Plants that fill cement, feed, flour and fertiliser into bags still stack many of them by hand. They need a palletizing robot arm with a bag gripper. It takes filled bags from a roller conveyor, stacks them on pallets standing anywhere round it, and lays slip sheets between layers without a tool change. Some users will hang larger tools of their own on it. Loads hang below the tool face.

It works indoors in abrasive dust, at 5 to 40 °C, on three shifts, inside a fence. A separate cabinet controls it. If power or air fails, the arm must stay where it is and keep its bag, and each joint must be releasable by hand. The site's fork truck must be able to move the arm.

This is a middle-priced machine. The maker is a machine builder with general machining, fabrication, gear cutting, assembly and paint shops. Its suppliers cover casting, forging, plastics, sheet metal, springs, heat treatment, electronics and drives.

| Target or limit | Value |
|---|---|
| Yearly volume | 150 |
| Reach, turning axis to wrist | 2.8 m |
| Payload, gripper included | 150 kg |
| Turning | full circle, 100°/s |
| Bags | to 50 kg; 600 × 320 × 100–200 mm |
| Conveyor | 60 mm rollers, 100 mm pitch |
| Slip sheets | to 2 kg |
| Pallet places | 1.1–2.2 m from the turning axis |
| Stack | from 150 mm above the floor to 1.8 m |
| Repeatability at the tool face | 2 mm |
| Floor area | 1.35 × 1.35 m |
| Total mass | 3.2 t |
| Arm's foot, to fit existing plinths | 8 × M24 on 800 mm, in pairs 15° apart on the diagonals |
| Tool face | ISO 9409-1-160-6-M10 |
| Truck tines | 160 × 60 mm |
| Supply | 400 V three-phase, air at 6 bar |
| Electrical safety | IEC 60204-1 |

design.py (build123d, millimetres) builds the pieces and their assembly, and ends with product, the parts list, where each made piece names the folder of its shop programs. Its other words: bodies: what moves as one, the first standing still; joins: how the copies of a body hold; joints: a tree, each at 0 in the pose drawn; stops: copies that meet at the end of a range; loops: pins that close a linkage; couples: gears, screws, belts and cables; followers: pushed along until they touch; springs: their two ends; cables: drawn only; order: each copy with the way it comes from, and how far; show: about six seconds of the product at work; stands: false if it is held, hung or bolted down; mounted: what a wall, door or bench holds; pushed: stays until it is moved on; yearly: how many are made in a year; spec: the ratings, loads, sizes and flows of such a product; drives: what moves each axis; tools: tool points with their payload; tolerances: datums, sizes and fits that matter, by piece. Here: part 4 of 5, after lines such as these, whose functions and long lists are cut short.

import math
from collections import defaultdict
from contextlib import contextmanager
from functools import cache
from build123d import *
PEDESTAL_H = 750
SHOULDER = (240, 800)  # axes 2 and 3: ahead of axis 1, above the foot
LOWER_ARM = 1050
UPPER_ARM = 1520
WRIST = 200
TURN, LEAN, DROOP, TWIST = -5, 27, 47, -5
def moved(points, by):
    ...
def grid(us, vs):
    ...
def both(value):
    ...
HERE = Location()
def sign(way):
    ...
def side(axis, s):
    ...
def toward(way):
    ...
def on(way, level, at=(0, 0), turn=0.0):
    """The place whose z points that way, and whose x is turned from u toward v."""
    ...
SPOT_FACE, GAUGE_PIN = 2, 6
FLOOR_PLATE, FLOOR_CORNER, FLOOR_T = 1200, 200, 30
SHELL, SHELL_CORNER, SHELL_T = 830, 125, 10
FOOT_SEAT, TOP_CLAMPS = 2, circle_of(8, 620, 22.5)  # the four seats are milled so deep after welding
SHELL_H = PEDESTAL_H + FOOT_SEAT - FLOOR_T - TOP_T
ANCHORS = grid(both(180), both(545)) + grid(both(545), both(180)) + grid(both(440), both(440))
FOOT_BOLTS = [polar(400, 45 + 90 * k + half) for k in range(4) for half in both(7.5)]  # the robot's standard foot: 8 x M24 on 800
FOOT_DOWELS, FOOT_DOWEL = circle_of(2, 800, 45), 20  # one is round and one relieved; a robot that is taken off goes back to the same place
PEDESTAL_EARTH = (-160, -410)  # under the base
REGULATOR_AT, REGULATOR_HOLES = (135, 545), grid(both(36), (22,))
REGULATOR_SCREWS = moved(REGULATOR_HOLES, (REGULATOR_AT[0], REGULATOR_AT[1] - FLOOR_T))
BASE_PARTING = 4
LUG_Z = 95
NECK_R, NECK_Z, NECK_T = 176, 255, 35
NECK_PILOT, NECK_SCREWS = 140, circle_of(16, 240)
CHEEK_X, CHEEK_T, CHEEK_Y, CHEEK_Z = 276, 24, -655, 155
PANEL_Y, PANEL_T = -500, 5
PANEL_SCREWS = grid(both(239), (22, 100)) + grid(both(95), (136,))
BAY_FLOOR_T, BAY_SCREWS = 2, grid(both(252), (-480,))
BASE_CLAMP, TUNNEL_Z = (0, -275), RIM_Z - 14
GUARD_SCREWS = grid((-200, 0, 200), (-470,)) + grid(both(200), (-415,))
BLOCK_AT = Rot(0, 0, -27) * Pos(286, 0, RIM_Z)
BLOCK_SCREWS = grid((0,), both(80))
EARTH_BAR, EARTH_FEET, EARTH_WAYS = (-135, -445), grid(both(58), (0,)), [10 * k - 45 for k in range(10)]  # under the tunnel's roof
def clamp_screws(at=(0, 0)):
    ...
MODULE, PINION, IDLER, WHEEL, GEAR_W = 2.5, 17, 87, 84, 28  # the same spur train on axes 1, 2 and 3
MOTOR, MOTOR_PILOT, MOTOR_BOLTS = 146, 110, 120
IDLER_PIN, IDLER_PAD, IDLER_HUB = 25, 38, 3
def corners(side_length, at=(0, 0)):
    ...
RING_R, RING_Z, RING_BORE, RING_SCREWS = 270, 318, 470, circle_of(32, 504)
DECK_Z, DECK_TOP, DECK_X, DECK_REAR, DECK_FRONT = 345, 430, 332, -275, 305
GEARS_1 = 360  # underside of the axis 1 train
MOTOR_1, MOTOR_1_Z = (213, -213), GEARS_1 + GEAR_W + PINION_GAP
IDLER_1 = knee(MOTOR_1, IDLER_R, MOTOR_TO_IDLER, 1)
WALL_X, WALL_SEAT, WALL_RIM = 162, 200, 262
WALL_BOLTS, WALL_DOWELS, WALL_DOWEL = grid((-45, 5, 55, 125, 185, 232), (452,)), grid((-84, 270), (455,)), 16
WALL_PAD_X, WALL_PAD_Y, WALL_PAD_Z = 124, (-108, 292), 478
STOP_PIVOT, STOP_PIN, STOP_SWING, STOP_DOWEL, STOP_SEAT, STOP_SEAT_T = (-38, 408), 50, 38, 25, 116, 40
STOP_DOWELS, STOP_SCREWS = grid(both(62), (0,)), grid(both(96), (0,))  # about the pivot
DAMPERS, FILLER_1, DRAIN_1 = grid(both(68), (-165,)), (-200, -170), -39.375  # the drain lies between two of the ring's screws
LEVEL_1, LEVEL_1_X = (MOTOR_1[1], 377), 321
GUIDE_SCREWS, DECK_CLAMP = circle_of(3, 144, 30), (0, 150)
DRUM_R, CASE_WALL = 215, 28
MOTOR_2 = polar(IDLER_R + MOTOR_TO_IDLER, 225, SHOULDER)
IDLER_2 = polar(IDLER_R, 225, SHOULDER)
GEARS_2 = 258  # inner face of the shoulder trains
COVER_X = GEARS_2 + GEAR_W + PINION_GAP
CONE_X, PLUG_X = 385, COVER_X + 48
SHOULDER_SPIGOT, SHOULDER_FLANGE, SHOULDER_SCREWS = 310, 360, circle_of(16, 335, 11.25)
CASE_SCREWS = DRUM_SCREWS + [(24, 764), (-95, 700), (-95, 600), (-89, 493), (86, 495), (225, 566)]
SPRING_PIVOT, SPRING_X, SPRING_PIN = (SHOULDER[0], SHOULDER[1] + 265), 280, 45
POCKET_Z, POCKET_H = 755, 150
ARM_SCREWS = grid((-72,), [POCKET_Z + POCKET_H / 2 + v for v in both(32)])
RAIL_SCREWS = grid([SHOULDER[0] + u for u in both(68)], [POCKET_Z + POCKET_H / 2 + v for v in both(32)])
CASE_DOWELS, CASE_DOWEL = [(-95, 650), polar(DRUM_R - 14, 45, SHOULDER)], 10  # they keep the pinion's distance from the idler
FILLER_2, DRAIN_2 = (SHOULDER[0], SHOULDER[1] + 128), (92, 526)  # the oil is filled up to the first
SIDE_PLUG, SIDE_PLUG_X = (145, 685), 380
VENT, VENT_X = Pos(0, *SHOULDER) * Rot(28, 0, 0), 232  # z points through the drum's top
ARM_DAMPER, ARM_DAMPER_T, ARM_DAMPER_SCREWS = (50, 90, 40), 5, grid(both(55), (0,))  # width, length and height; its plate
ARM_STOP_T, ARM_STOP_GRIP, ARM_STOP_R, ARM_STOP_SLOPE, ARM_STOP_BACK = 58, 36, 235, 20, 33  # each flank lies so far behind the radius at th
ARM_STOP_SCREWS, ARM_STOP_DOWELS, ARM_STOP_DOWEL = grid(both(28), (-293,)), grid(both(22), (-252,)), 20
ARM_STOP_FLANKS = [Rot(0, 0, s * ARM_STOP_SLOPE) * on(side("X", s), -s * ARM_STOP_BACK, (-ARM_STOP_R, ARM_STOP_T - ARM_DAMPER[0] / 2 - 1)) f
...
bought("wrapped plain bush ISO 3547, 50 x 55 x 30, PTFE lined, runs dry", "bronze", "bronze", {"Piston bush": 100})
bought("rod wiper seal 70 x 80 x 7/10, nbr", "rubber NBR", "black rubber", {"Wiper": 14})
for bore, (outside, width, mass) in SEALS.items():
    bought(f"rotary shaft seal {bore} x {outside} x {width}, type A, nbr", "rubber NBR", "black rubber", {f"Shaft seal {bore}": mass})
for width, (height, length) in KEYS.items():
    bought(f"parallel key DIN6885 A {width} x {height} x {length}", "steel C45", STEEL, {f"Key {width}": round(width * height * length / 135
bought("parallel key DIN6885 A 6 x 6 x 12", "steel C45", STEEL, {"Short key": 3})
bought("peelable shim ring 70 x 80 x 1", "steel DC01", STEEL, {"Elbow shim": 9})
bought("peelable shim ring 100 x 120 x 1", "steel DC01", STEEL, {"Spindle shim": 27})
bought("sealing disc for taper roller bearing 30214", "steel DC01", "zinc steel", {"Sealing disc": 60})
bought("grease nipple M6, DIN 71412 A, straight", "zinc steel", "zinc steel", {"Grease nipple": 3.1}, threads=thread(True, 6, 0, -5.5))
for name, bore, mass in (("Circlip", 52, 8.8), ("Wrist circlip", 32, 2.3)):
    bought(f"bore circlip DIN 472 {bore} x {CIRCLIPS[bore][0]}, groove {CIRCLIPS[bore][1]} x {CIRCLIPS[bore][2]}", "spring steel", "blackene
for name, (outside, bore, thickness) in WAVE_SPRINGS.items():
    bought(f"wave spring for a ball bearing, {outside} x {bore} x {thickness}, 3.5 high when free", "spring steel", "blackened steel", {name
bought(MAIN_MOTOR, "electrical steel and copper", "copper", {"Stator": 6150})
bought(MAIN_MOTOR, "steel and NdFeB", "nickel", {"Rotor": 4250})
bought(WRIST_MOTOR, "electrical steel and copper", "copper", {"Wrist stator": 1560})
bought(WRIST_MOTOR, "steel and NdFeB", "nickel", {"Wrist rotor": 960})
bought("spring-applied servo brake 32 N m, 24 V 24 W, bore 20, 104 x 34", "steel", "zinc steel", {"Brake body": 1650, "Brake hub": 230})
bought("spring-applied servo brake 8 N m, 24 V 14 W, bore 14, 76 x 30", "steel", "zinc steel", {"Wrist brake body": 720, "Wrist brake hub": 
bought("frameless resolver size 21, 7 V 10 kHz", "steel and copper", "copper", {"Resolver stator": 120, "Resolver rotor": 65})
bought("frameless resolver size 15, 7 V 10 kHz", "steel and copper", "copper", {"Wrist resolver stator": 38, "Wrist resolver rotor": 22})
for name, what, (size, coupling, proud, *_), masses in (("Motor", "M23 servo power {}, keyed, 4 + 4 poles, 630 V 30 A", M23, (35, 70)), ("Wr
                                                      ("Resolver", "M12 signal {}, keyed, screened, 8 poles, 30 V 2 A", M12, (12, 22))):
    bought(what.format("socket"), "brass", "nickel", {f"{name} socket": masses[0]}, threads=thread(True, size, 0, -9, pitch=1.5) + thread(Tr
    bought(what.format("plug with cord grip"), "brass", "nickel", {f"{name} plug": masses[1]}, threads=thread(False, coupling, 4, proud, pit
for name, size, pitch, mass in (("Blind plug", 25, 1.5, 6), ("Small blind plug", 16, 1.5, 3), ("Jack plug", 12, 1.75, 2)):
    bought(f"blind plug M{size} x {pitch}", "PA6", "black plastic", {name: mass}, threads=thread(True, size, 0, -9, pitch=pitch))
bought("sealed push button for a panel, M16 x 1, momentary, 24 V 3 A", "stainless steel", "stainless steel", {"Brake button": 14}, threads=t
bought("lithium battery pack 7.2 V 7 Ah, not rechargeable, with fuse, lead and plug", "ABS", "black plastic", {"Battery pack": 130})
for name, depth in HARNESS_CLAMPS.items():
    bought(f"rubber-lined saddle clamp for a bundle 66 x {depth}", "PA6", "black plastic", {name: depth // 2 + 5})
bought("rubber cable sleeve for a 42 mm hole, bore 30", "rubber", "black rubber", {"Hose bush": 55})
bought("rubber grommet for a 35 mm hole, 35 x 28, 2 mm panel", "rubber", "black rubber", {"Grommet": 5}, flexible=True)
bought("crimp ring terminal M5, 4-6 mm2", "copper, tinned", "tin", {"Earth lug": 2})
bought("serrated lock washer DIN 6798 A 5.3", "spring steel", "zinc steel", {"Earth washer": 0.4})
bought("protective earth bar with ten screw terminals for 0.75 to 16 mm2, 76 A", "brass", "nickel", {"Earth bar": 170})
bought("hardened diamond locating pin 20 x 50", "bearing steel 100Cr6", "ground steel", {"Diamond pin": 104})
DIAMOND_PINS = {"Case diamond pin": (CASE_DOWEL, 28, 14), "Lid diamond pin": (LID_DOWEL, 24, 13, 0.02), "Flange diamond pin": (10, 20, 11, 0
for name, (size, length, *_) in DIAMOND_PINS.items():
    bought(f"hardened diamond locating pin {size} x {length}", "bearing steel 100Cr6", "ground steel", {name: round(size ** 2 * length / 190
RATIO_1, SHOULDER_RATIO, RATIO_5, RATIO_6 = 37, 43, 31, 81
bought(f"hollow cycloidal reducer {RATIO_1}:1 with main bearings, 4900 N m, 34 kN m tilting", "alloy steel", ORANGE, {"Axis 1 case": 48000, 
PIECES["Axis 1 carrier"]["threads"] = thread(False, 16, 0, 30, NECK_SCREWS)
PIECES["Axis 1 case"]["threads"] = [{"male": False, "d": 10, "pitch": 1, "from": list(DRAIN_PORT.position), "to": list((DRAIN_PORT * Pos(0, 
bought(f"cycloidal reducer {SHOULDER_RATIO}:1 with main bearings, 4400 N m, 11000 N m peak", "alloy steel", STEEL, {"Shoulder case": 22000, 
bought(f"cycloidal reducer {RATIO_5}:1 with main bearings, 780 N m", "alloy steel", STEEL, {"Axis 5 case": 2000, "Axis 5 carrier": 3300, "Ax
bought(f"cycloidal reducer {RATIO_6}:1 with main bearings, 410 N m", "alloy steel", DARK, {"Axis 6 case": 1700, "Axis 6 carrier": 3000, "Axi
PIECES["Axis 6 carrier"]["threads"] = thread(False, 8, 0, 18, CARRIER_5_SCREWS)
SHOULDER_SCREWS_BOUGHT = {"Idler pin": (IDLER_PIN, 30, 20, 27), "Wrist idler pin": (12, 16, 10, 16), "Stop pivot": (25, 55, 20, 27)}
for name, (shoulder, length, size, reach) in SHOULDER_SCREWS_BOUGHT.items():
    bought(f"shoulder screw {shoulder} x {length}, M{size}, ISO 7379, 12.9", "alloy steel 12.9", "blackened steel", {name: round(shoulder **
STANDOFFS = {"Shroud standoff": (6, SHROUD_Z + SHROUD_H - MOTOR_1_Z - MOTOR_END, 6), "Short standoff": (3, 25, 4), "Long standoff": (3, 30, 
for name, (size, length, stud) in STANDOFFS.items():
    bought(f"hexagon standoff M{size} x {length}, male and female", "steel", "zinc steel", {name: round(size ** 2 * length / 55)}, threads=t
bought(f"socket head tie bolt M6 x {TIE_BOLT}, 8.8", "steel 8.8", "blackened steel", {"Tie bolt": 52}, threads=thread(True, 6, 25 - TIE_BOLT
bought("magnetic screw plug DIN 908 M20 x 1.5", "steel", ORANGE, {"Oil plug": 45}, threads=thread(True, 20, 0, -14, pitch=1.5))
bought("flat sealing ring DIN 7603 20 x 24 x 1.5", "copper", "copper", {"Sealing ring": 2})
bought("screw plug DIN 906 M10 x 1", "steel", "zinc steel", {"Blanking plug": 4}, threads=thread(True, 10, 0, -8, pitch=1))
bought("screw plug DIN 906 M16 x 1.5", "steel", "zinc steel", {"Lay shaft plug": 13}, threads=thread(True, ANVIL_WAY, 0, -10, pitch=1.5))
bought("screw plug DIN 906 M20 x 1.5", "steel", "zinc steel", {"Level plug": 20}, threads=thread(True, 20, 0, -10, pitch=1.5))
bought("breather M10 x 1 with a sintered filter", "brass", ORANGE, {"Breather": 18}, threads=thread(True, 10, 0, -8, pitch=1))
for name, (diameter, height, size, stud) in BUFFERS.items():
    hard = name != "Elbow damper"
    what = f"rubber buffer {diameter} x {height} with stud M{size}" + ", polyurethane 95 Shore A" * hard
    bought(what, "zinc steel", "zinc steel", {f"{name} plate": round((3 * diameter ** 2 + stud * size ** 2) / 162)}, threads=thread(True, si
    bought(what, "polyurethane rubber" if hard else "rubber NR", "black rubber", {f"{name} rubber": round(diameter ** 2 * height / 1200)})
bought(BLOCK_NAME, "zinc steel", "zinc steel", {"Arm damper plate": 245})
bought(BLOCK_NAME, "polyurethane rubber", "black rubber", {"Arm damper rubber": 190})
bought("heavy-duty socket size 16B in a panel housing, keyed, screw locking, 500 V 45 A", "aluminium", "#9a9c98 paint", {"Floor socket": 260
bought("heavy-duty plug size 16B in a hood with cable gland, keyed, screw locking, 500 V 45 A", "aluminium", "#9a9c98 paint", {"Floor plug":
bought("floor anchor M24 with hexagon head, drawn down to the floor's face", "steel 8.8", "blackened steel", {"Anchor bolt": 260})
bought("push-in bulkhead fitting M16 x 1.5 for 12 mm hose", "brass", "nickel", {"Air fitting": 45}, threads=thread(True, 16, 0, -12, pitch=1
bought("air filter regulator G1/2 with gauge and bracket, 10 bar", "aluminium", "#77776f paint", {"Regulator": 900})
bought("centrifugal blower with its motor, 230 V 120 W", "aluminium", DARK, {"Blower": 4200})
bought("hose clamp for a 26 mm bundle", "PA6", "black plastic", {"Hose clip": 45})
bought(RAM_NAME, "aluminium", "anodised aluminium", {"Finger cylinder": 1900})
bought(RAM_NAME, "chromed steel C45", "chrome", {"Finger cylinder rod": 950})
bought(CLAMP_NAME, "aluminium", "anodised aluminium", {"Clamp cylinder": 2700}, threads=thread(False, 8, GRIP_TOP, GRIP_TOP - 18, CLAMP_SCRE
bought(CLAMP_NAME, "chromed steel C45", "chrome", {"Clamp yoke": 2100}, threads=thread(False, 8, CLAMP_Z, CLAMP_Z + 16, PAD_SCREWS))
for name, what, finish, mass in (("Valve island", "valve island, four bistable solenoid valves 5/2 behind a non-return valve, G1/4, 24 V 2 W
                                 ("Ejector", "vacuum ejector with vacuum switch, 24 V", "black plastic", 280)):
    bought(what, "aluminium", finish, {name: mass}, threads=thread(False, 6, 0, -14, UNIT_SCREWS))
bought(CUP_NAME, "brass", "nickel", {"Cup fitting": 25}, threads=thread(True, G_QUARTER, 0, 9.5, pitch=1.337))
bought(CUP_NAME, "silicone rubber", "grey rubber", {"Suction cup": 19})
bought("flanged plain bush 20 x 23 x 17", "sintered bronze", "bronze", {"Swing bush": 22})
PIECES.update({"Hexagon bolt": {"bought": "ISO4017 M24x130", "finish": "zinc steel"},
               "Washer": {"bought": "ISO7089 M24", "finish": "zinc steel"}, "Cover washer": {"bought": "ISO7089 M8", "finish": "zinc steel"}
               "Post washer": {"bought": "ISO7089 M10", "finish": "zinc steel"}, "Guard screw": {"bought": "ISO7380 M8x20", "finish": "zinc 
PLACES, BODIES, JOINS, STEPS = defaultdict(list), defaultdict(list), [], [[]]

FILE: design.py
JOINTS, COUPLES, LOOPS, SPRINGS, DRIVES, MAIN_MOTORS, WRIST_MOTORS = [], [], [], [], [], [], []

FOOT = Pos(0, 0, PEDESTAL_H)
FRAME = FOOT * Rot(0, 0, TURN)
LOWER = FRAME * Pos(0, *SHOULDER) * Rot(-LEAN, 0, 0)
CRANKED = FRAME * Pos(0, *SHOULDER) * Rot(-DROOP, 0, 0)
UPPER = LOWER * Pos(0, *ELBOW) * Rot(LEAN - DROOP, 0, 0)
RODDED = CRANKED * Pos(0, *ROD_PIN) * Rot(DROOP - LEAN, 0, 0)
FORE = UPPER * Pos(0, *LINE_4)
FORK = FORE * Pos(0, UPPER_ARM, 0)
TILT = FORK * Rot(DROOP, 0, 0)
TOOL = TILT * Pos(0, 0, -WRIST) * Rot(0, 0, TWIST)
PANEL = FOOT * on("-Y", PANEL_Y)
BRACKETS = [FORK * Pos(-FORK_FLOOR, *at) * Rot(0, 0, 90) for at in BRACKET_AT]
IDLER_PIN_Z = BEARINGS["3205"][3] - SHOULDER_SCREWS_BOUGHT["Idler pin"][1]  # its head clamps the bearing's inner ring


def up(z):
    return Pos(0, 0, z)


def spot(place, *at):
    return [round(v, 3) for v in (place * Pos(*at) if at else place).position]


def heading(place, way):
    return [round(v, 6) for v in (place * Pos(toward(way))).position - place.position]


def copy(name, body, place):
    PLACES[name].append(place)
    BODIES[body].append(f"{name}-{len(PLACES[name])}")
    return BODIES[body][-1]


def step(names, place, way, travel):
    STEPS[-1].append({"put": names, "from": heading(place, way), "travel": travel})
    return names


def put(name, body, place, way="+Z", travel=80):
    """One copy, which comes from that side of its own."""
    return step([copy(name, body, place)], place, way, travel)[0]


def put_all(name, body, places, way="+Z", travel=80):
    return step([copy(name, body, place) for place in places], places[0], way, travel)


def by_way_of(place, *moves):
    """The last step takes several straight moves, given from its place outward."""
    STEPS[-1][-1] = {"put": STEPS[-1][-1]["put"], "path": [[round(v, 3) for v in (place * Pos(*move)).position - place.position] for move in moves]}


def join(kind, first, *others):
    JOINS.extend([other, first, kind] for other in others)


@contextmanager
def bench(name, place, way, travel):
    """What is built aside, and then put on as one."""
    STEPS.append([])
    yield
    group = {"group": name, "steps": STEPS.pop()}
    STEPS[-1].append(group)
    step(["@" + name], place, way, travel)


def screws(size, length, body, frame, way, level, at, finish="blackened steel"):
    """Class 12.9, with thread locker; it also seals those that end in oil."""
    name = f"Screw M{size}x{length}"
    PIECES.setdefault(name, {"bought": f"ISO4762 M{size}x{length}", "finish": finish})
    return put_all(name, body, [frame * on(way, level, p) for p in at], "+Z", length + 2 * size)


def dowels(size, length, body, frame, way, level, at, seat, hardened=False):
    # dowels are m6, and are drawn at their nominal size
    name = f"Dowel {size}x{length}"
    PIECES[name] = {"bought": f"ISO2338 {size}x{length}"}
    if hardened:
        bought(f"hardened dowel pin ISO 8734 {size} x {length}", "bearing steel 100Cr6", "ground steel", {name: round(size ** 2 * length / 162)})
    pins = put_all(name, body, [frame * on(way, level, p) for p in at], "+Z", length + 20)
    join("press", seat, *pins)
    return pins


def diamond_pin(name, body, frame, way, face, at, other, seat):
    """Its shank is sunk in the face, and it is free along the line to the other fit."""
    turn = math.degrees(math.atan2(other[1] - at[1], other[0] - at[0]))
    join("press", seat, put(name, body, frame * on(way, face, at, turn) * up(-DIAMOND_PINS[name][2]), travel=50))


def pair(first, second, bodies, place, way="+Z", travel=80, turned_to=None):
    """The two parts of a bought unit."""
    return step([copy(first, bodies[0], place), copy(second, bodies[1], turned_to or place)], place, way, travel)


def bearing(number, inner_body, outer_body, place, way="+Z", travel=80):
    return pair(f"Bearing {number} inner ring", f"Bearing {number} outer ring", (inner_body, outer_body), place, way, travel)


def seat(rings, shaft, housing):
    join("press", shaft, rings[0])
    join("press", housing, rings[1])


def oil_plug(body, place):
    """The place lies on the casting's skin."""
    put("Sealing ring", body, place * up(-SPOT_FACE))
    put("Oil plug", body, place * up(1.5 - SPOT_FACE))


def buffer(name, body, place):
    return pair(f"{name} plate", f"{name} rubber", (body, body), place, travel=40)


def harness_clamp(name, body, place):
    put(name, body, place, travel=40)
    screws(6, 12, body, place, "+Z", 3, clamp_screws())


def earth_screw(place):
    """One lead, on bare metal."""
    put("Earth lug", "base", place)
    put("Earth washer", "base", place * up(1))
    screws(5, 8, "base", place, "+Z", 2, [(0, 0)])


def idler_on_bearing(name, number, body, carrier, place, travel):
    """Its bearing lies between a shoulder and a circlip."""
    with bench(body, place, "+Z", travel):
        idler = put(name, body, place)
        join("press", idler, bearing(number, carrier, body, place)[1])
        join("snap", idler, put("Circlip" if name == "Idler" else "Wrist circlip", body, place * up(BEARINGS[number][3] + 0.05), travel=30))
    return idler


def stator_pin(body, at, radius, pin, housing):
    size, length, z = pin
    dowels(size, length, body, at, "+X", radius - length - 0.3, [(0, z)], housing)


def bonded(resolver, shaft, shield):
    join("press", shaft, resolver[0])
    join("glue", shield, resolver[1])


def joint(name, kind, parent, child, place, way="+Z", **more):
    JOINTS.append({"name": name, "type": kind, "on": parent, "moves": child, "at": spot(place), "axis": heading(place, way), **more})


def meshed(centre, teeth, turn, other_centre, other_teeth):
    """How far a wheel must be turned to mesh with one that is turned by `turn`."""
    line = math.degrees(math.atan2(other_centre[1] - centre[1], other_centre[0] - centre[0]))
    return (line + 180 - (180 - (line - turn) * teeth) / other_teeth) % (360 / other_teeth)


def gears(follower, driver, ratio, between, **more):
    COUPLES.append({"follows": follower, "drive": driver, "ratio": ratio, "between": between, **more})

def main_motor(number, body, at, spinning, shaft_name="Motor shaft"):
    """Builds a motor and screws it on; gives its shaft, stator and rotor."""
    moving = f"motor {number}"
    with bench(moving, at, "+Z", 120):
        flange = put("Motor flange", body, at)
        with bench(f"shaft {number}", at, "+Z", 90):  # it goes into the warmed flange
            shaft = put(shaft_name, moving, spinning)
            front = bearing("6910", moving, body, at * up(9), "-Z")
        seat(front, shaft, flange)
        join("press", flange, put("Shaft seal 50", body, at * on("-Z", 7), "+Z", 70))
        barrel = put("Motor barrel", body, at, travel=200)
        stator, rotor = pair("Stator", "Rotor", (body, moving), at * up(STATOR_Z), travel=200)
        join("press", shaft, rotor)
        join("press", barrel, stator)
        stator_pin(body, at, MOTOR / 2, STATOR_PIN, barrel)
        join("press", shaft, bearing("6205", moving, body, at * up(REAR_SEAT - 15))[0])
        put("Wave spring", body, at * up(REAR_SEAT))
        shield = put("Motor shield", body, at)
        bonded(pair("Resolver rotor", "Resolver stator", (moving, body), at * up(RESOLVER_Z)), shaft, shield)
        put("Key 6", moving, spinning * Pos(6.5, 0, SHIELD_END + 17), "+X")
        pair("Brake body", "Brake hub", (body, moving), at * up(SHIELD_END), turned_to=spinning * up(SHIELD_END))
        screws(5, 40, body, at, "+Z", SHIELD_END + 28, BRAKE_SCREWS)
        put("Motor cap", body, at)
        put("Axis 1 motor lid" if number == 1 else "Motor lid", body, at * up(CAP_END))
        put_all("Tie bolt", body, [at * on("+Z", MOTOR_END, p) for p in TIE_BOLTS], travel=TIE_BOLT + 15)
        sockets = [at * on("+X", MOTOR / 2, (y, SOCKET_Z)) for y in (0, RESOLVER_SIDE)]
        if number == 1:
            put("Blind plug", body, sockets[0])
            put("Small blind plug", body, sockets[1])
            sockets = [at * Pos(*p, MOTOR_END) for p in (LID_SOCKET, LID_RESOLVER)]
        put("Motor socket", body, sockets[0])
        put("Resolver socket", body, sockets[1])
    screws(10, 35, body, at, "+Z", MOTOR_FLANGE, corners(MOTOR_BOLTS))
    put("Motor plug", body, sockets[0])
    put("Resolver plug", body, sockets[1])
    MAIN_MOTORS.append((body, at))
    return shaft, stator, rotor


def wrist_motor(number, body, at, spinning):
    moving = f"motor {number}"
    with bench(moving, at, "-Z", 220):
        housing = put("Wrist motor housing", body, at)
        with bench(f"shaft {number}", at, "+Z", 170):
            shaft = put("Wrist motor shaft", moving, spinning)
            front = bearing("6908", moving, body, at * up(10), "-Z")
        seat(front, shaft, housing)
        join("press", housing, put("Shaft seal 40", body, at * on("-Z", 8), "+Z", 60))
        stator, rotor = pair("Wrist stator", "Wrist rotor", (body, moving), at * up(SMALL_STATOR_Z), travel=140)
        join("press", shaft, rotor)
        join("press", housing, stator)
        stator_pin(body, at, SMALL / 2 - 0.6, SMALL_STATOR_PIN, housing)
        join("press", shaft, bearing("6003", moving, body, at * up(SMALL_REAR_SEAT - 10))[0])
        put("Wrist wave spring", body, at * up(SMALL_REAR_SEAT))
        shield = put("Wrist motor shield", body, at)
        bonded(pair("Wrist resolver rotor", "Wrist resolver stator", (moving, body), at * up(SMALL_RESOLVER_Z)), shaft, shield)
        put("Key 5", moving, spinning * Pos(4, 0, SMALL_SHIELD + 14), "+X")
        pair("Wrist brake body", "Wrist brake hub", (body, moving), at * up(SMALL_SHIELD), turned_to=spinning * up(SMALL_SHIELD))
        screws(4, 30, body, at, "+Z", SMALL_SHIELD + 22, SMALL_BRAKE_SCREWS)
        put("Wrist motor cap", body, at)
        screws(4, 60, body, at, "+Z", SMALL_END, SMALL_TIES)
    screws(6, 25, body, at, "-Z", 0, SMALL_BOLTS)
    WRIST_MOTORS.append((body, at))
    return shaft, stator, rotor


def reducer(name, bodies, places, way, travel):
    return step([copy(f"{name} {part}", body, place) for part, body, place in zip(("case", "carrier", "input"), bodies, places)], places[0], way, travel)


def drive(number, motor, rated, peak, speed):
    DRIVES.append({"joint": f"axis {number}", "by": list(motor[1:]), "rated": rated, "peak": peak, "speed": speed, "brake": True})


def spur_train(number, body, frame, way, centres, teeth, ratio, unit, wheels):
    """The joints from a reducer's input through an idler to the motor."""
    names = [f"{part} {number}" for part in ("input", "idler", "motor")]
    for name, centre in zip(names, centres):
        joint(name, "hinge", body, name, frame * on(way, 0, centre))
    gears(names[0], f"axis {number}", ratio, [unit[2], unit[1]], unit=True)
    for k in (1, 2):
        gears(names[k], names[k - 1], -teeth[k - 1] / teeth[k], [wheels[k], wheels[k - 1]])


def pedestal():
    """MAG welded; only then are the seats and dowel holes of its top cut, in one set-up, and it is tapped and painted."""
    floor = put("Floor plate", "base", HERE)
    shells = [put("Rear shell", "base", up(FLOOR_T), travel=700), put("Pedestal shell", "base", up(FLOOR_T) * Rot(0, 0, 180), "-Y", 300)]
    join("weld", floor, *shells)
    join("weld", *shells)
    wall = (SHELL - SHELL_CORNER) / math.sqrt(2) - SHELL_T
    ribs = put_all("Pedestal rib", "base", [Rot(0, 0, 45 + 90 * k) * on("+Y", -SHELL_T / 2, (wall, FLOOR_T), 180) for k in range(4)], "+Y", 700)
    for k, rib in enumerate(ribs):
        join("weld", shells[k < 2], rib)
    join("weld", floor, *ribs)
    top = put("Top plate", "base", up(FLOOR_T + SHELL_H))
    join("weld", top, *shells, *ribs)
    dowels(FOOT_DOWEL, 50, "base", FOOT, "+Z", -26, FOOT_DOWELS[:1], top, hardened=True)
    join("press", top, put("Diamond pin", "base", FOOT * on("+Z", -26, FOOT_DOWELS[1], 45)))
    earth_screw(FOOT * on("+Z", FOOT_SEAT, PEDESTAL_EARTH))
    put_all("Washer", "base", [Pos(*p, FLOOR_T) for p in ANCHORS])
    put_all("Anchor bolt", "base", [Pos(*p, FLOOR_T + 4) for p in ANCHORS], travel=140)
    put("Regulator", "base", Pos(REGULATOR_AT[0], -SHELL / 2, REGULATOR_AT[1]), "-Y")
    screws(6, 12, "base", up(FLOOR_T), "-Y", -SHELL / 2 - 3, REGULATOR_SCREWS)


def connector_housing():
    with bench("connector panel", PANEL, "+Z", 240):
        put("Connector panel", "base", PANEL)
        put_all("Brake button", "base", [PANEL * Pos(*p, PANEL_T) for p in moved(BUTTONS, BOARD_AT)])
        put("Battery pack", "base", PANEL * on("-Z", 0, BATTERY_AT))
        screws(4, 8, "base", PANEL, "-Z", -4, moved(BATTERY_SCREWS, BATTERY_AT))
        posts = moved(BOARD_SCREWS, BOARD_AT)
        level = 0
        for standoff, board in (("Short standoff", "Brake board"), ("Long standoff", "Measuring board")):
            put_all(standoff, "base", [PANEL * on("-Z", level, p) for p in posts])
            level -= STANDOFFS[standoff][1] + BOARD_T
            put(board, "base", PANEL * on("-Z", level + BOARD_T, BOARD_AT, 180))  # its parts face away from the panel
        screws(3, 8, "base", PANEL, "-Z", level, posts)
        for at in SOCKETS:
            put("Floor socket", "base", PANEL * Pos(*at, PANEL_T))
            screws(4, 10, "base", PANEL, "+Z", PANEL_T + 4, moved(SOCKET_SCREWS, at))
            put("Floor plug", "base", PANEL * Pos(*at, PANEL_T))
            screws(5, 16, "base", PANEL, "+Z", PANEL_T + 34, moved(PLUG_SCREWS, at))
        put("Air fitting", "base", PANEL * Pos(*AIR_INLET, PANEL_T))
        earth_screw(PANEL * on("-Z", 0, EARTH, 90))
    screws(6, 16, "base", PANEL, "+Z", PANEL_T, PANEL_SCREWS)
    put("Guard", "base", FOOT * up(CHEEK_Z))
    put_all("Guard screw", "base", [FOOT * Pos(*p, CHEEK_Z + GUARD_T) for p in GUARD_SCREWS], travel=40)


def axis_1():
    idler_turn = meshed((0, 0), WHEEL, 0, IDLER_1, IDLER)
    idler_at = FRAME * on("-Z", GEARS_1 + GEAR_W, IDLER_1, idler_turn)
    with bench("foot", FOOT, "+Z", 100):
        deck = put("Turning plate", "frame", FRAME)
        idler = idler_on_bearing("Idler", "3205", "idler 1", "frame", idler_at, 100)
        by_way_of(FRAME, (0, 0, -IDLER_HUB - 0.5), (-IDLER_1[0], -IDLER_1[1], 0), (0, 0, -100))
        put("Idler pin", "frame", idler_at * up(IDLER_PIN_Z))
        with bench("axis 1 reducer", FRAME, "-Z", 160):
            unit = reducer("Axis 1", ("frame", "base", "input 1"), [place * up(NECK_Z) for place in (FRAME, FOOT, FRAME)], "+Z", 80)
            put("Blanking plug", "frame", FRAME * up(NECK_Z) * DRAIN_PORT * up(-1))
            put("Key 12", "input 1", FRAME * Pos(50, 0, GEARS_1 + GEAR_W / 2), "+X")
            wheel = put("Centre wheel", "input 1", FRAME * up(GEARS_1))
            join("press", unit[2], wheel)
            join("press", unit[1], put("Cable tube", "base", FOOT, "-Z", 200))
        screws(12, 40, "frame", FRAME, "-Z", RING_Z - 26, RING_SCREWS, ORANGE)
        join("press", deck, put("Shaft seal 90", "frame", FRAME * on("-Z", DECK_TOP - 1), "-Z"))
        put("Cable guide", "frame", FRAME * up(DECK_TOP))
        screws(6, 16, "frame", FRAME, "+Z", DECK_TOP + 6, GUIDE_SCREWS)
        harness_clamp("Harness clamp", "frame", FRAME * Pos(*DECK_CLAMP, DECK_TOP))
        with bench("base", FOOT, "-Z", 150):
            put("Base", "base", FOOT)
            put("Stop block", "base", FOOT * BLOCK_AT * on("+X", -25), "+Y", 180)
            screws(16, 70, "base", FOOT * BLOCK_AT, "+Z", 48, BLOCK_SCREWS)
            harness_clamp("Deep harness clamp", "base", FOOT * on("-Z", TUNNEL_Z, BASE_CLAMP))
            put("Earth bar", "base", FOOT * on("-Z", TUNNEL_Z + SPOT_FACE, EARTH_BAR), travel=140)
            screws(6, 16, "base", FOOT, "-Z", TUNNEL_Z + SPOT_FACE - 6, moved(EARTH_FEET, EARTH_BAR))
            put("Bay floor", "base", FOOT * up(BASE_PARTING - BAY_FLOOR_T), "-Z")
            screws(6, 12, "base", FOOT, "-Z", BASE_PARTING - BAY_FLOOR_T, BAY_SCREWS)
        screws(16, 60, "base", FOOT, "-Z", NECK_Z - NECK_T, NECK_SCREWS)
    for p in FOOT_BOLTS:
        for name, level, lift in (("Washer", LUG_Z, 90), ("Hexagon bolt", LUG_Z + 4, 192)):
            put(name, "base", FOOT * Pos(*p, level))
            by_way_of(FOOT, (0, 0, lift), (*p, 0))
    motor = main_motor(1, "frame", *[FRAME * on("+Z", MOTOR_1_Z, MOTOR_1, turn) for turn in (180, meshed(IDLER_1, IDLER, idler_turn, MOTOR_1, PINION))])
    joint("axis 1", "hinge", "base", "frame", FRAME * up(NECK_Z), range=[-180 - TURN, 180 - TURN])
    spur_train(1, "frame", FRAME * up(GEARS_1), "+Z", ((0, 0), IDLER_1, MOTOR_1), (WHEEL, IDLER, PINION), RATIO_1, unit, (wheel, idler, motor[0]))
    drive(1, motor, 3800, 9800, 100)
    oil_plug("frame", FRAME * Pos(*FILLER_1, DECK_TOP))
    put("Level plug", "frame", FRAME * on("+X", LEVEL_1_X - 1, LEVEL_1))

    for p in DAMPERS:
        buffer("Damper", "frame", FRAME * Pos(*p, DECK_TOP))  # the crank meets them a degree past the end of axis 3
    for s, wall in ((1, "Right wall"), (-1, "Left wall")):
        with bench(wall.lower(), FRAME, "+Z", 400):
            dowels(CASE_DOWEL, 28, "frame", FRAME, side("X", s), s * (WALL_RIM - 14), CASE_DOWELS[:1], put(wall, "frame", FRAME), hardened=True)
            diamond_pin("Case diamond pin", "frame", FRAME, side("X", s), s * WALL_RIM, CASE_DOWELS[1], CASE_DOWELS[0], f"{wall}-1")
            put("Breather", "frame", FRAME * VENT * Pos(s * VENT_X, 0, DRUM_R + 0.5))
            dowels(ARM_STOP_DOWEL, 50, "frame", FRAME, side("X", -s), s * (WALL_X + 24), moved(ARM_STOP_DOWELS, SHOULDER), f"{wall}-1", hardened=True)
            stop_at = FRAME * on(side("X", -s), s * WALL_X, SHOULDER, 90 + 90 * s)
            put("Arm stop", "frame", stop_at)
            screws(20, 70, "frame", stop_at, "+Z", ARM_STOP_GRIP, ARM_STOP_SCREWS, ORANGE)
            for flank in ARM_STOP_FLANKS:
                join("glue", *buffer("Arm damper", "frame", stop_at * flank))  # it comes bonded
                screws(6, 16, "frame", stop_at * flank, "+Z", ARM_DAMPER_T, ARM_DAMPER_SCREWS)
        by_way_of(FRAME, (s * 30, 0, 0), (0, 0, 400))
        screws(20, 70, "frame", FRAME, side("X", s), s * (WALL_SEAT - 4), WALL_BOLTS, ORANGE)
    for s, wall in ((1, "Right wall-1"), (-1, "Left wall-1")):  # with the mandrel still in both seats
        join("press", wall, *dowels(WALL_DOWEL, 70, "frame", FRAME, side("X", s), s * (WALL_PAD_X + 3), WALL_DOWELS, deck, hardened=True))

    dowels(STOP_DOWEL, 70, "frame", FRAME, "-X", 34 - DECK_X, moved(STOP_DOWELS, STOP_PIVOT), deck, hardened=True)
    put("Stop seat", "frame", FRAME * on("+X", -DECK_X - STOP_SEAT_T, STOP_PIVOT), "-Z")
    screws(16, 60, "frame", FRAME, "-X", -DECK_X - STOP_SEAT_T, moved(STOP_SCREWS, STOP_PIVOT), ORANGE)
    put("Stop pin", "stop pin", FRAME * Pos(-DECK_X - STOP_PIN / 2 - 0.5, *STOP_PIVOT), "-X")
    put("Washer", "frame", FRAME * on("-X", -DECK_X - STOP_PIN - 1, STOP_PIVOT))
    put("Stop pivot", "frame", FRAME * on("-X", -DECK_X, STOP_PIVOT))
    # nothing holds the pin: it hangs by its weight until the base's post swings it against its seat
    joint("stop pin", "hinge", "frame", "stop pin", FRAME * Pos(-DECK_X - STOP_PIN / 2, *STOP_PIVOT), "+X", range=[-STOP_SWING, STOP_SWING], holds_by="load")


def shoulder():
    with bench("lower arm and crank", FRAME, "+Z", 500):
        arm = put("Lower arm", "lower arm", LOWER)
        harness_clamp("Harness clamp", "lower arm", LOWER * ARM_CLAMP)
        with bench("crank", LOWER, "-Y", 400):
            crank = put("Crank", "crank", CRANKED)
            for at in CRANK_DAMPERS:
                buffer("Crank damper", "crank", CRANKED * at)
            right = bearing("6016", "lower arm", "crank", LOWER * on("+X", HUB_X - 24))
        stub = put("Pivot stub", "lower arm", LOWER * on("+X", 0), travel=100)
        join("press", arm, stub)
        seat(right, stub, crank)
        left = bearing("61840", "crank", "lower arm", LOWER * on("-X", 29 - FOOT_X))
        seat(left, put("Crank hub", "crank", CRANKED * on("-X", 0)), arm)
    for number, s, hand, link, link_at, long, pose, ends in ((2, 1, "Right", "lower arm", LOWER, 90, LEAN, RANGE_2), (3, -1, "Left", "crank", CRANKED, 140, DROOP, RANGE_3)):
        way, reach, idler_turn = side("X", s), [end - pose for end in ends], meshed(SHOULDER, WHEEL, -pose, IDLER_2, IDLER)
        case_at, wheel_at, idler_at = FRAME * on(way, s * FOOT_X, SHOULDER), link_at * on(way, s * GEARS_2), FRAME * on(way, s * GEARS_2, IDLER_2, idler_turn)
        with bench(f"axis {number} reducer", case_at, "+Z", 130):
            unit = reducer("Shoulder", ("frame", link, f"input {number}"), (case_at, *[link_at * on(way, s * FOOT_X)] * 2), "+Z", 80)
            put("Key 12", f"input {number}", wheel_at * Pos(50, 0, GEAR_W / 2), "+X", 20)
            wheel = put("Centre wheel", f"input {number}", wheel_at)
            join("press", unit[2], wheel)
        screws(12, 45, "frame", case_at, "+Z", 70, SHOULDER_SCREWS)
        screws(16, long, link, link_at, way, s * (FOOT_X + 55), CARRIER_SCREWS)
        idler = idler_on_bearing("Idler", "3205", f"idler {number}", "frame", idler_at, 80)
        put("Idler pin", "frame", idler_at * up(IDLER_PIN_Z))
        put(f"{hand} gear housing", "frame", FRAME, way)
        screws(10, 50, "frame", FRAME, way, s * (COVER_X - 11), CASE_SCREWS)
        for level, at in ((PLUG_X, IDLER_2), (SIDE_PLUG_X, SIDE_PLUG), (CONE_X, FILLER_2), (COVER_X - 2, DRAIN_2)):
            oil_plug("frame", FRAME * on(way, s * level, at))
        motor = main_motor(number, "frame", *[FRAME * on(way, s * COVER_X, MOTOR_2, turn) for turn in (0 if s > 0 else -90, meshed(IDLER_2, IDLER, idler_turn, MOTOR_2, PINION))])
        # each has its whole range only with the other: the controller keeps the two within 65 degrees, just short of the buffers on crank and elbow
        joint(f"axis {number}", "hinge", "frame", link, LOWER, "-X", range=reach)
        spur_train(number, "frame", FRAME * Pos(s * GEARS_2, 0, 0), "-X", (SHOULDER, IDLER_2, MOTOR_2), (WHEEL, IDLER, PINION), SHOULDER_RATIO, unit, (wheel, idler, motor[0]))
        drive(number, motor, 4400, 11000, 90)


def rod_pin(body, frame, ring):
    at = frame * on("+X", 0, ROD_PIN)
    join("press", put("Rod pin", body, at, travel=150), ring)
    put("Pin sleeve", body, frame * on("-X", 0, ROD_PIN))
    screws(16, 45, body, at, "-Z", -67, [(0, 0)])


def wrist_cover(hand, name):
    put(name, "forearm", FORK * on("+X", hand * (FORK_X + COVER_T / 2) - COVER_T / 2), side("Z", hand))
    screws(6, 16, "forearm", FORK, side("X", hand), hand * (FORK_X + COVER_T / 2 - 0.5), oval_screws(hand))


def wrist_plugs():
    """The harness is drawn in when the arm hangs, and is plugged into the wrist."""
    for at in BRACKETS:
        for name, socket in (("Wrist motor", POWER_SOCKET), ("Resolver", RESOLVER_SOCKET)):
            put(f"{name} plug", "forearm", at * on("-X", 0, socket))
            by_way_of(at, (-10, 0, 0), (0, 60, 0))
    wrist_cover(-1, "Left wrist cover")


def wrist():
    fork = put("Wrist fork", "forearm", FORK)
    put_all("Blanking plug", "forearm", [FORK * on("+X", FORK_FLOOR, p) for p in FORK_PLUGS])
    with bench("tilt housing", FORK, "+Y", 300):
        put("Tilt housing", "wrist", TILT)
        for s in both(1):
            put("Blanking plug", "wrist", TILT * on(side("Y", s), s * 80, TILT_PLUG))
        motor_at = TILT * up(MOTOR_6_Z) * Rot(0, 0, 180)
        motor = wrist_motor(6, "wrist", motor_at, motor_at)
        unit = reducer("Axis 6", ("wrist", "gripper", "motor 6"), (TILT * up(REDUCER_6_Z), TOOL * up(WRIST + REDUCER_6_Z), motor_at * up(REDUCER_6_Z - MOTOR_6_Z)), "-Z", 80)
        screws(6, 25, "wrist", TILT, "-Z", TILT_FACE - 12, REDUCER_6_SCREWS)
        put("Tool flange", "gripper", TOOL, "-Z")
        screws(8, 25, "gripper", TOOL, "-Z", 14, CARRIER_5_SCREWS)
    # this is the bare arm's range; with the gripper on, the controller holds it to what the hoses allow
    joint("axis 6", "hinge", "wrist", "gripper", TOOL * up(40), range=[-300 - TWIST, 300 - TWIST])
    joint("motor 6", "hinge", "wrist", "motor 6", motor_at)
    gears("motor 6", "axis 6", RATIO_6, [unit[2], unit[1]], unit=True)
    drive(6, motor, 390, 970, 190)

    case_at = FORK * on("+X", TILT_X)
    unit = reducer("Axis 5", ("forearm", "wrist", "input 5"), (case_at, TILT * on("+X", TILT_X), case_at), "+Z", 100)
    screws(6, 25, "forearm", FORK, "+X", REDUCER_5_X + 10, REDUCER_5_SCREWS)
    screws(10, 50, "wrist", TILT, "+X", TILT_X + 36, CARRIER_5_SCREWS)
    with bench("hollow pivot", FORK, "-X", 100):
        pivot = put("Hollow pivot", "wrist", TILT * on("-X", 0))
        seat(bearing("6012", "wrist", "forearm", FORK * on("-X", -88), "-Z"), pivot, fork)
    screws(6, 60, "wrist", TILT, "-X", -112, PIVOT_SCREWS)
    idler_turn = meshed((0, 0), WHEEL_5, 0, IDLER_5_AT, IDLER_5)
    motor = wrist_motor(5, "forearm", *[FORK * on("-X", MOTOR_5_X, MOTOR_5, turn) for turn in (180, meshed(IDLER_5_AT, IDLER_5, idler_turn, MOTOR_5, PINION_5))])
    wheel_at, idler_at = FORK * on("+X", GEARS_5), FORK * on("+X", GEARS_5, IDLER_5_AT, idler_turn)
    put("Short key", "input 5", wheel_at * Pos(16.5, 0, GEAR_5_W / 2), "+X", 20)
    wheel = put("Wrist wheel", "input 5", wheel_at)
    join("press", unit[2], wheel)
    idler = idler_on_bearing("Wrist idler", "6201", "idler 5", "forearm", idler_at, 60)
    put("Wrist idler pin", "forearm", idler_at * up(-6))
    wrist_cover(1, "Right wrist cover")
    put_all("Blanking plug", "forearm", [FORK * on("+X", FORK_X + COVER_T + 1, p) for p in COVER_PLUGS])
    for at in BRACKETS:
        put("Plug bracket", "forearm", at, "+Y")
        screws(4, 10, "forearm", at, "+Y", BRACKET_SHEET, BRACKET_FOOT)
        for name, socket in (("Wrist motor", POWER_SOCKET), ("Resolver", RESOLVER_SOCKET)):
            put(f"{name} socket", "forearm", at * on("-X", 0, socket))
            by_way_of(at, (-12, 0, 0), (0, 60, 0))
    put("Hose clip", "forearm", FORK * FORK_TOP)
    screws(8, 16, "forearm", FORK * FORK_TOP, "+Z", 5, [(0, 0)])
    # this is the bare arm's range; the gripper works hanging, turns a side's cups to a slip sheet, and isn't folded back against the forearm
    joint("axis 5", "hinge", "forearm", "wrist", FORK, "-X", range=[-120 - (90 - DROOP), 120 - (90 - DROOP)])
    spur_train(5, "forearm", FORK * Pos(GEARS_5, 0, 0), "-X", ((0, 0), IDLER_5_AT, MOTOR_5), (WHEEL_5, IDLER_5, PINION_5), RATIO_5, unit, (wheel, idler, motor[0]))
    drive(5, motor, 700, 1750, 120)


def joint_screws(frame, way, level):
    """They go into the extension's flutes from the side."""
    for s in both(1):
        screws(12, 50, "forearm", frame, way, level, [p for p in JOINT_SCREWS if s * p[0] > 0])
        by_way_of(frame, (0, sign(way) * 60, 0), (s * 100, 0, 0))

def upper_arm():
    housing = put("Elbow housing", "upper arm", UPPER)
    put("Blanking plug", "upper arm", UPPER * on("-X", DRAIN_4_X + 2, DRAIN_4))
    for pad in ELBOW_DAMPERS:  # they meet the lower arm's back when the upper arm is raised too far
        buffer("Elbow damper", "upper arm", UPPER * pad)
    cones = []
    for s in both(1):
        put("Bearing cap", "upper arm", UPPER * on(side("X", s), s * (CUP_X - BEARING_CAP_T)))
        cone, cup = bearing("30214", "lower arm", "upper arm", UPPER * on(side("X", s), s * CUP_X))
        join("press", housing, cup, put("Sealing disc", "upper arm", UPPER * on(side("X", s), s * (LUG_X - 1.5))))
        cones.append(cone)
    with bench("forearm", FORE, "+Y", 400):
        forearm = put("Forearm", "forearm", FORE)
        join("press", forearm, put("Seal ring", "forearm", FORE * on("+Y", 0), "-Z", 100), put("Hose bush", "forearm", FORE * Pos(*HOSE_PORT, ARM_SIDE / 2 + 2)))
        join("press", housing, put("Shaft seal 160", "upper arm", FORE * on("-Y", NOSE_Y - 1), travel=90))
        seat(bearing("32928", "forearm", "upper arm", FORE * on("+Y", FRONT_BEARING_Y), "-Z"), forearm, housing)
        spindle = put("Spindle", "forearm", FORE * on("-Y", FOREARM_REAR))
        screws(10, 35, "forearm", FORE, "-Y", FOREARM_REAR - 14, SPINDLE_SCREWS)
    seat(bearing("32920", "forearm", "upper arm", FORE * on("-Y", REAR_BEARING_Y), travel=130), spindle, housing)
    lay_turn = meshed(LINE_4, SECOND_4[2], 0, LAY_4, SECOND_4[1])
    lay_at, hub = UPPER * on("-Y", CASE_FLOOR, LAY_4, lay_turn), REAR_BEARING_Y - 25
    dowels(BUSH_PIN, 12, "upper arm", UPPER, "-Y", CASE_FLOOR + 9, bush_pin(CASE_BUSH), housing)
    bush = put("Case bush", "upper arm", UPPER * on("-Y", CASE_FLOOR + 1, LAY_SEAT, TRAIN_4 + 90), travel=100)
    with bench("lay shaft", lay_at, "+Z", 110):
        lay = put("Lay shaft", "lay shaft", lay_at)
        put("Key 8", "lay shaft", lay_at * Pos(10, 0, 13), "+X")
        lay_wheel = put("Lay wheel", "lay shaft", lay_at * up(6), "-Z")
        join("press", lay, lay_wheel)
        seat(bearing("6204", "lay shaft", "upper arm", lay_at * up(-14), "-Z"), lay, bush)
    put("Spindle shim", "forearm", FORE * on("-Y", hub), travel=120)
    wheel = put("Axis 4 wheel", "forearm", FORE * on("-Y", hub), travel=120)
    screws(10, 60, "forearm", FORE, "-Y", hub - 44, WHEEL_4_SCREWS)
    rings = bearing("6305", "lay shaft", "upper arm", UPPER * on("-Y", CASE_Y, LAY_4))
    dowels(LID_DOWEL, 24, "upper arm", UPPER, "-Y", CASE_Y + 13, LID_DOWELS[1:], housing)
    diamond_pin("Lid diamond pin", "upper arm", UPPER, "-Y", CASE_Y, *LID_DOWELS, housing)
    with bench("gear lid", UPPER, "-Y", 60):
        lid = put("Gear lid", "upper arm", UPPER)
        join("press", lid, put("Shaft seal 120", "upper arm", FORE * on("+Y", CASE_Y - 15)))
        dowels(BUSH_PIN, 12, "upper arm", UPPER, "+Y", CASE_Y - 8, bush_pin(LID_BUSH), lid)
        bush = put("Lid bush", "upper arm", UPPER * on("+Y", CASE_Y, LAY_SEAT, TRAIN_4 + 90))
    seat(rings, lay, bush)
    screws(8, 40, "upper arm", UPPER, "-Y", LID_Y + 9, LID_SCREWS)
    put("Lay shaft plug", "upper arm", UPPER * on("+Y", ANVIL_WAY_Y - 1, LAY_SEAT))
    put("Rear cover", "upper arm", UPPER, "-Y", 170)
    put_all("Cover washer", "upper arm", [UPPER * on("-Y", LID_Y - 4, p) for p in DOME_SCREWS], travel=150)
    screws(8, 16, "upper arm", UPPER, "-Y", LID_Y - 5.6, DOME_SCREWS)
    motor = main_motor(4, "upper arm", *[UPPER * on("+Y", CASE_FRONT, MOTOR_4, turn) for turn in (-90, meshed(LAY_4, FIRST_4[2], lay_turn, MOTOR_4, FIRST_4[1]))], "Axis 4 motor shaft")
    oil_plug("upper arm", UPPER * on("-X", STAND_X, FILLER_4))
    joint("axis 4", "hinge", "upper arm", "forearm", FORE, "+Y", range=[-300, 300])
    joint("lay shaft", "hinge", "upper arm", "lay shaft", lay_at, "-Z")
    joint("motor 4", "hinge", "upper arm", "motor 4", UPPER * on("+Y", CASE_FRONT, MOTOR_4))
    gears("lay shaft", "axis 4", -SECOND_4[2] / SECOND_4[1], [lay, wheel])
    gears("motor 4", "lay shaft", -FIRST_4[2] / FIRST_4[1], [motor[0], lay_wheel])
    drive(4, motor, 1000, 1500, 120)

    extension_at = FORE * Pos(0, FOREARM_FRONT, 0)
    put("Extension", "forearm", extension_at, "+Y")
    joint_screws(extension_at, "+Y", FLANGE_T)
    with bench("wrist", FORK, "+Y", 80):
        wrist()
    joint_screws(extension_at, "-Y", EXTENSION - FLANGE_T)
    for frame, at in zip((FORE, extension_at), HOSE_CLIPS):
        put("Hose clip", "forearm", frame * Pos(*at, ARM_SIDE / 2 + 2))
        screws(8, 16, "forearm", frame, "+Z", ARM_SIDE / 2 + 7, [at])
    return cones


def parallelogram():
    with bench("rod", RODDED, "+Z", 300):
        link = put("Parallel rod", "rod", RODDED)
        rings = [bearing("BS2-2210", body, "rod", RODDED * on("+X", -14, eye)) for body, eye in zip(("crank", "upper arm"), ROD_EYES)]
        join("press", link, rings[0][1], rings[1][1])
        for s in both(1):
            join("press", link, *put_all("Rod collar", "rod", [RODDED * on(side("X", s), 0, eye) for eye in ROD_EYES]))
    rod_pin("crank", CRANKED, rings[0][0])
    with bench("upper arm", LOWER, "+Z", 250):
        cones = upper_arm()
    stubs = []
    for s, cone in zip(both(1), cones):
        put("Elbow shim", "lower arm", LOWER * on(side("X", s), s * CONE_BACK, ELBOW))
        stubs.append(put("Elbow stub", "lower arm", LOWER * on(side("X", s), 0, ELBOW), travel=100))
        join("press", stubs[-1], cone)
        screws(10, 35, "lower arm", LOWER, side("X", s), s * STUB_FLANGE, moved(STUB_SCREWS, ELBOW))
        put("Grease nipple", "lower arm", LOWER * on("+Y", STUB_NECK / 2, (s * NIPPLE_Z, LOWER_ARM)), travel=20)
    rod_pin("upper arm", UPPER, rings[1][0])
    dowels(WEIGHT_DOWEL, 40, "crank", CRANKED * SEAT, "+Z", -20, WEIGHT_DOWELS, "Crank-1", hardened=True)
    put("Counterweight", "crank", CRANKED * SEAT)
    for size, at in WEIGHT_SCREWS.items():
        screws(size, WEIGHT_GRIP + {16: 22, 20: 32}[size], "crank", CRANKED * SEAT, "+Z", WEIGHT_GRIP, at)
    joint("elbow", "hinge", "lower arm", "upper arm", UPPER, "-X")
    joint("rod", "hinge", "crank", "rod", RODDED, "-X")
    LOOPS.append({"between": ["rod", "upper arm"], "at": spot(UPPER, 0, *ROD_PIN), "axis": heading(UPPER, "-X")})
    return stubs


def spring_cylinder(s, hand, stub):
    """Rod, cap and rod end are MAG welded first; then their eyes are bored, and their tubes ground and chromed.
    The can is welded shut in a press that holds the springs. A worn one is exchanged whole."""
    shell, piston, way, inward = f"{hand} cylinder", f"{hand} piston", side("X", s), side("X", -s)
    low = FRAME * Pos(s * SPRING_X, *SPRING_PIVOT) * Rot(-math.degrees(math.atan2(*SPRING_RUN)), 0, 0)
    top, rod_at = low * up(SPRING_SPAN), low * up(EYE_FOOT + STUD_FLANGE_T)
    pin = put("Spring pin", "frame", FRAME * on(way, 0, SPRING_PIVOT))
    join("press", f"{hand.title()} wall-1", pin)
    with bench(shell, low, way, 160):
        tube = put("Cylinder tube", shell, top * up(TUBE_TOP - TUBE_LENGTH))
        end_at = top * up(END_WALL_Z)
        join("weld", tube, put("End wall", shell, end_at, "-Z"))
        put("Guide ring", shell, end_at, "-Z")
        put("Wiper", shell, end_at, "-Z")
        put("Clamp ring", shell, end_at * up(-5), "-Z")
        screws(6, 16, shell, end_at, "-Z", -5, CLAMP_RING_SCREWS)
        for name, rise in (("Outer spring", 0), ("Inner spring", SPRING_STEP)):
            foot = end_at * up(END_WALL_T + rise)
            SPRINGS.append({"copy": put(name, shell, foot, travel=TUBE_LENGTH), "from": [shell, spot(foot)], "to": [piston, spot(low, 0, 0, PISTON_Z - 20 - rise)]})
        with bench(piston, low, "+Z", 750):
            head = put("Piston", piston, low * up(PISTON_Z))
            stem = put("Piston rod", piston, rod_at, "-Z")
            join("weld", stem, head, put("Rod plug", piston, rod_at, "-Z"))
            join("press", head, put("Piston bush", piston, low * up(PISTON_Z)))
        with bench(f"{hand} cap", low, "+Z", 600):
            cap = put("Cylinder cap", shell, top * up(TUBE_TOP))
            upper_eye = put("Spring eye", shell, top * on(inward, s * EYE_T / 2, turn=90 + 90 * s), "+Y")
            join("weld", cap, upper_eye, put("Guide tube", shell, top * up(TUBE_TOP - GUIDE_LENGTH), "-Z"))
        join("weld", tube, cap)
        with bench(f"{hand} rod end", low, "-Z", 80):
            stud = put("Eye stud", piston, rod_at)
            lower_eye = put("Spring eye", piston, low * on(inward, s * EYE_T / 2, turn=90 - 90 * s), "+Y")
            join("weld", stud, lower_eye)
        seat(pair("Eye ball", "Eye race", ("lower arm", shell), top * on(inward, 0)), stub, upper_eye)
        seat(pair("Eye ball", "Eye race", ("frame", piston), low * on(inward, 0)), pin, lower_eye)
    for body, at in (("lower arm", top), ("frame", low)):
        put("End washer", body, at * on(way, s * 14))
        screws(12, 30, body, at, way, s * 22, [(0, 0)])
    put_all("Jack plug", shell, [top * Pos(*p, TUBE_TOP + CAP_T) for p in JACK_SCREWS], travel=20)
    joint(shell, "hinge", "lower arm", shell, top, "-X")
    joint(piston, "slide", shell, piston, end_at, "-Z")
    LOOPS.append({"between": [piston, "frame"], "at": spot(low), "axis": heading(low, "-X")})


def fan():
    """The shroud is TIG welded."""
    shroud_at, top = FRAME * Pos(*SHROUD_AT, SHROUD_Z), SHROUD_Z + SHROUD_H + LID_T
    put_all("Shroud standoff", "frame", [FRAME * Pos(*p, MOTOR_1_Z + MOTOR_END) for p in moved(LID_THREADS, MOTOR_1)])
    with bench("shroud", FRAME, "+Z", 240):
        halves = [put("Rear shroud", "frame", shroud_at), put("Front shroud", "frame", shroud_at, "+Y")]
        join("weld", *halves)
        join("weld", put("Shroud lid", "frame", shroud_at * up(SHROUD_H)), *halves)
    screws(6, 12, "frame", FRAME, "+Z", top, moved(LID_THREADS, MOTOR_1))
    put("Grommet", "frame", FRAME * on("+X", SHROUD_AT[0] + SHROUD / 2, (MOTOR_1[1], GROMMET_Z)), travel=30)
    put("Blower", "frame", FRAME * Pos(BLOWER_X, MOTOR_1[1], top))
    screws(5, 8, "frame", FRAME, "+Z", top + 3, moved(BLOWER_SCREWS, (BLOWER_X, MOTOR_1[1])))


def fork_pockets():
    """MAG welded."""
    for s, hand in ((1, "right"), (-1, "left")):
        at = FRAME * up(POCKET_Z + POCKET_H / 2) * Rot(0, 90 - 90 * s, 0)
        with bench(f"{hand} pockets", at, "+X", 200):
            rail = put("Pocket rail", "frame", at * on("+X", CONE_X))
            join("weld", rail, *put_all("Pocket ring", "frame", [at * on("+Y", y, (CONE_X + RAIL_T + POCKET_W / 2, 0)) for y in POCKETS_Y], "+X"))
            join("weld", rail, put("Pocket strut", "frame", at * up(-POCKET_H / 2), "-X"))
        screws(16, 40, "frame", FRAME, side("X", s), s * (CONE_X + RAIL_T), RAIL_SCREWS)
        screws(16, 35, "frame", FRAME, side("X", s), s * (WALL_RIM + STRUT_T), ARM_SCREWS)


def finger_comb(hand, half):
    """One comb, TIG welded, with the shaft it swings on."""
    comb, ram, fingers, at = f"{hand} comb", f"{hand} ram", f"{hand} fingers", half * Rot(0, 0, 180)
    with bench(comb, at, "+X", 260):
        bar = put("Finger bar", comb, at * on("+Y", 0, (SHAFT_AT[0], BAR_Z)))
        join("weld", bar, *put_all("Finger", comb, [at * Pos(SHAFT_AT[0], FINGER_PITCH * (k - FINGERS // 2), BAR_Z - BAR / 2) for k in range(FINGERS)], "-Z"))
        arms = [put("Swing arm", comb, at * on("-Y", y, SHAFT_AT), way) for y, way in ((-SWING_Y, "+Z"), (SWING_Y + SWING_T, "-Z"))]
        join("weld", bar, *arms)
    shaft = put("Swing shaft", comb, at * on("+Y", 0, SHAFT_AT), travel=750)
    dowels(6, 45, comb, at, "+X", SHAFT_AT[0] - 22.5, grid(both(SWING_Y + SWING_T / 2), SHAFT_AT[1:]), shaft)
    return comb, ram, fingers


def finger_cylinder(half, comb, ram, fingers):
    posts = [("Long post", LONG_POST, "gripper", half * on("-Y", -GRIP_Y, (RAM_X, RAM_Z))), ("Short post", SHORT_POST, comb, half * on("-Y", -SWING_Y - SWING_T, (-SHAFT_AT[0], RAM_Z)))]
    ram_at = half * on("-X", RAM_X, (-RAM_Y, RAM_Z), 90)
    with bench(ram, half, "-Y", 80):
        unit = pair("Finger cylinder", "Finger cylinder rod", (ram, fingers), ram_at)
        for name, _, body, at in posts:
            put(name, body, at, "-Z")
    for _, height, body, at in posts:
        put("Post washer", body, at * up(height + RAM_PIN))
        screws(10, height + RAM_PIN + 14, body, at, "+Z", height + RAM_PIN + 2, [(0, 0)])
    joint(comb, "hinge", "gripper", comb, half * Pos(-SHAFT_AT[0], 0, SHAFT_AT[1]), "+Y")
    joint(ram, "hinge", "gripper", ram, ram_at, "+Y")
    joint(fingers, "slide", ram, fingers, ram_at * up(RAM_EYE + RAM_BODY), range=[0, RAM_STROKE])
    LOOPS.append({"between": [fingers, comb], "at": spot(half, -SHAFT_AT[0], -RAM_Y, RAM_Z), "axis": heading(half, "+Y")})
    DRIVES.append({"joint": fingers, "by": unit, "rated": 1180, "peak": 1680, "speed": 400})


def gripper():
    halves = {"left": TOOL, "right": TOOL * Rot(0, 0, 180)}
    with bench("gripper", TOOL, "-Z", 40):
        put("Gripper plate", "gripper", TOOL * up(GRIP_TOP))
        unit = pair("Clamp cylinder", "Clamp yoke", ("gripper", "clamp"), TOOL, "-Z")
        screws(8, 30, "gripper", TOOL, "+Z", -ADAPTER_H, CLAMP_SCREWS)
        put("Clamp pad", "clamp", TOOL * up(CLAMP_Z - PAD_T), "-Z")
        screws(8, 20, "clamp", TOOL, "-Z", CLAMP_Z - PAD_T, PAD_SCREWS)
        for name, at in (("Valve island", VALVES_AT), ("Junction box", JUNCTION_AT), *[("Ejector", at) for at in EJECTORS_AT]):
            put(name, "gripper", TOOL * Pos(*at, GRIP_TOP), "-Z", 100)
            screws(6, 25, "gripper", TOOL, "+Z", -ADAPTER_H, moved(UNIT_SCREWS, at))
        for half in halves.values():
            end = put("Gripper end", "gripper", half * on("-Y", GRIP_T - GRIP_Y))
            screws(8, 30, "gripper", half, "+Z", -ADAPTER_H, grid(END_SCREWS, (GRIP_T / 2 - GRIP_Y,)))
            join("press", end, *put_all("Swing bush", "gripper", [half * on("-Y", -GRIP_Y, p) for p in grid(both(SHAFT_AT[0]), SHAFT_AT[1:])]))
        combs = [finger_comb(hand, half) for hand, half in halves.items()]
        for half, bodies in zip(halves.values(), combs):
            finger_cylinder(half, *bodies)
            for y in both(CUPS_Y):
                put("Cup bracket", "gripper", half * on("-Y", y + BRACKET_W / 2), "+Y", 130)
                screws(8, 20, "gripper", half, "+Z", BRACKET_T - ADAPTER_H, moved(BRACKET_SCREWS, (0, y)))
                pair("Cup fitting", "Suction cup", ("gripper", "gripper"), half * on("-X", CUP_AT[0], (y, CUP_AT[1])), "-Z")
        adapter = put("Gripper adapter", "gripper", TOOL)
        diamond_pin("Flange diamond pin", "gripper", TOOL, "+Z", 0, FLANGE_DOWEL[0], (0, 0), adapter)
    screws(10, 80, "gripper", TOOL, "-Z", GRIP_TOP, FLANGE_SCREWS)
    joint("clamp", "slide", "gripper", "clamp", TOOL * up(CLAMP_Z + 15), "-Z", range=[0, CLAMP_STROKE])
    DRIVES.append({"joint": "clamp", "by": unit, "rated": 290, "peak": 410, "speed": 500})


pedestal()
axis_1()
connector_housing()
fan()
shoulder()
for s, hand, stub in zip(both(1), ("left", "right"), parallelogram()):
    spring_cylinder(s, hand, stub)
wrist_plugs()
fork_pockets()
gripper()


# ================================================================ cables and hoses
CABLES = []
# in each motor, from its sockets to the stator, the brake and the resolver: diameter, then the way
MAIN_LEADS = ((5, (65, 0, SOCKET_Z), (59, 0, 193), (57, 0, 178), (57, 0, 159)), (3, (65, 0, SOCKET_Z + 3), (58, 0, 207), (52, 0, 208)),
              (3, (65, RESOLVER_SIDE, SOCKET_Z), (54, -22, 195), (57, -5, 188), (48, 0, 179), (27, 0, 179)))
WRIST_LEADS = ((2.5, (45, 0, SMALL_LEADS_Z + 4), (39.5, 0, 132), (39, 0, 120), (37.5, 0, 109)), (2, (45, 0, SMALL_LEADS_Z + 4), (40, 0, 147), (38, 0, 151)),
               (2, (45, 0, SMALL_LEADS_Z + 10), (40, 0, 138), (39.5, 0, 129), (34, 0, 121), (19, 0, 121)))


def way_of(body, frame, *points):
    return [(body, frame, p) for p in points]


def beside(stations, across, above):
    """The same way, for the cable that lies so far to the right of a bundle's middle, and so far to its other side."""
    points = [Vector(spot(frame, *p)) for _, frame, p in stations]
    shifted = []
    for k, (body, frame, _) in enumerate(stations):
        run, right = (points[min(k + 1, len(points) - 1)] - points[max(k - 1, 0)]).normalized(), Vector(heading(frame, "+X"))
        shifted.append((body, HERE, points[k] + right * across + right.cross(run).normalized() * above))
    return shifted


def cable(diameter, finish, stations):
    points = [Vector(spot(frame, *p)) for _, frame, p in stations]
    runs = [(b - a).normalized() for a, b in zip(points, points[1:])]
    ways = [(a + b).normalized() for a, b in zip(runs[:1] + runs, runs + runs[-1:])]
    CABLES.append({"d": diameter, "finish": finish, "through": [[body, [round(v, 1) for v in p], [round(v, 3) for v in way]] for (body, _, _), p, way in zip(stations, points, ways)]})
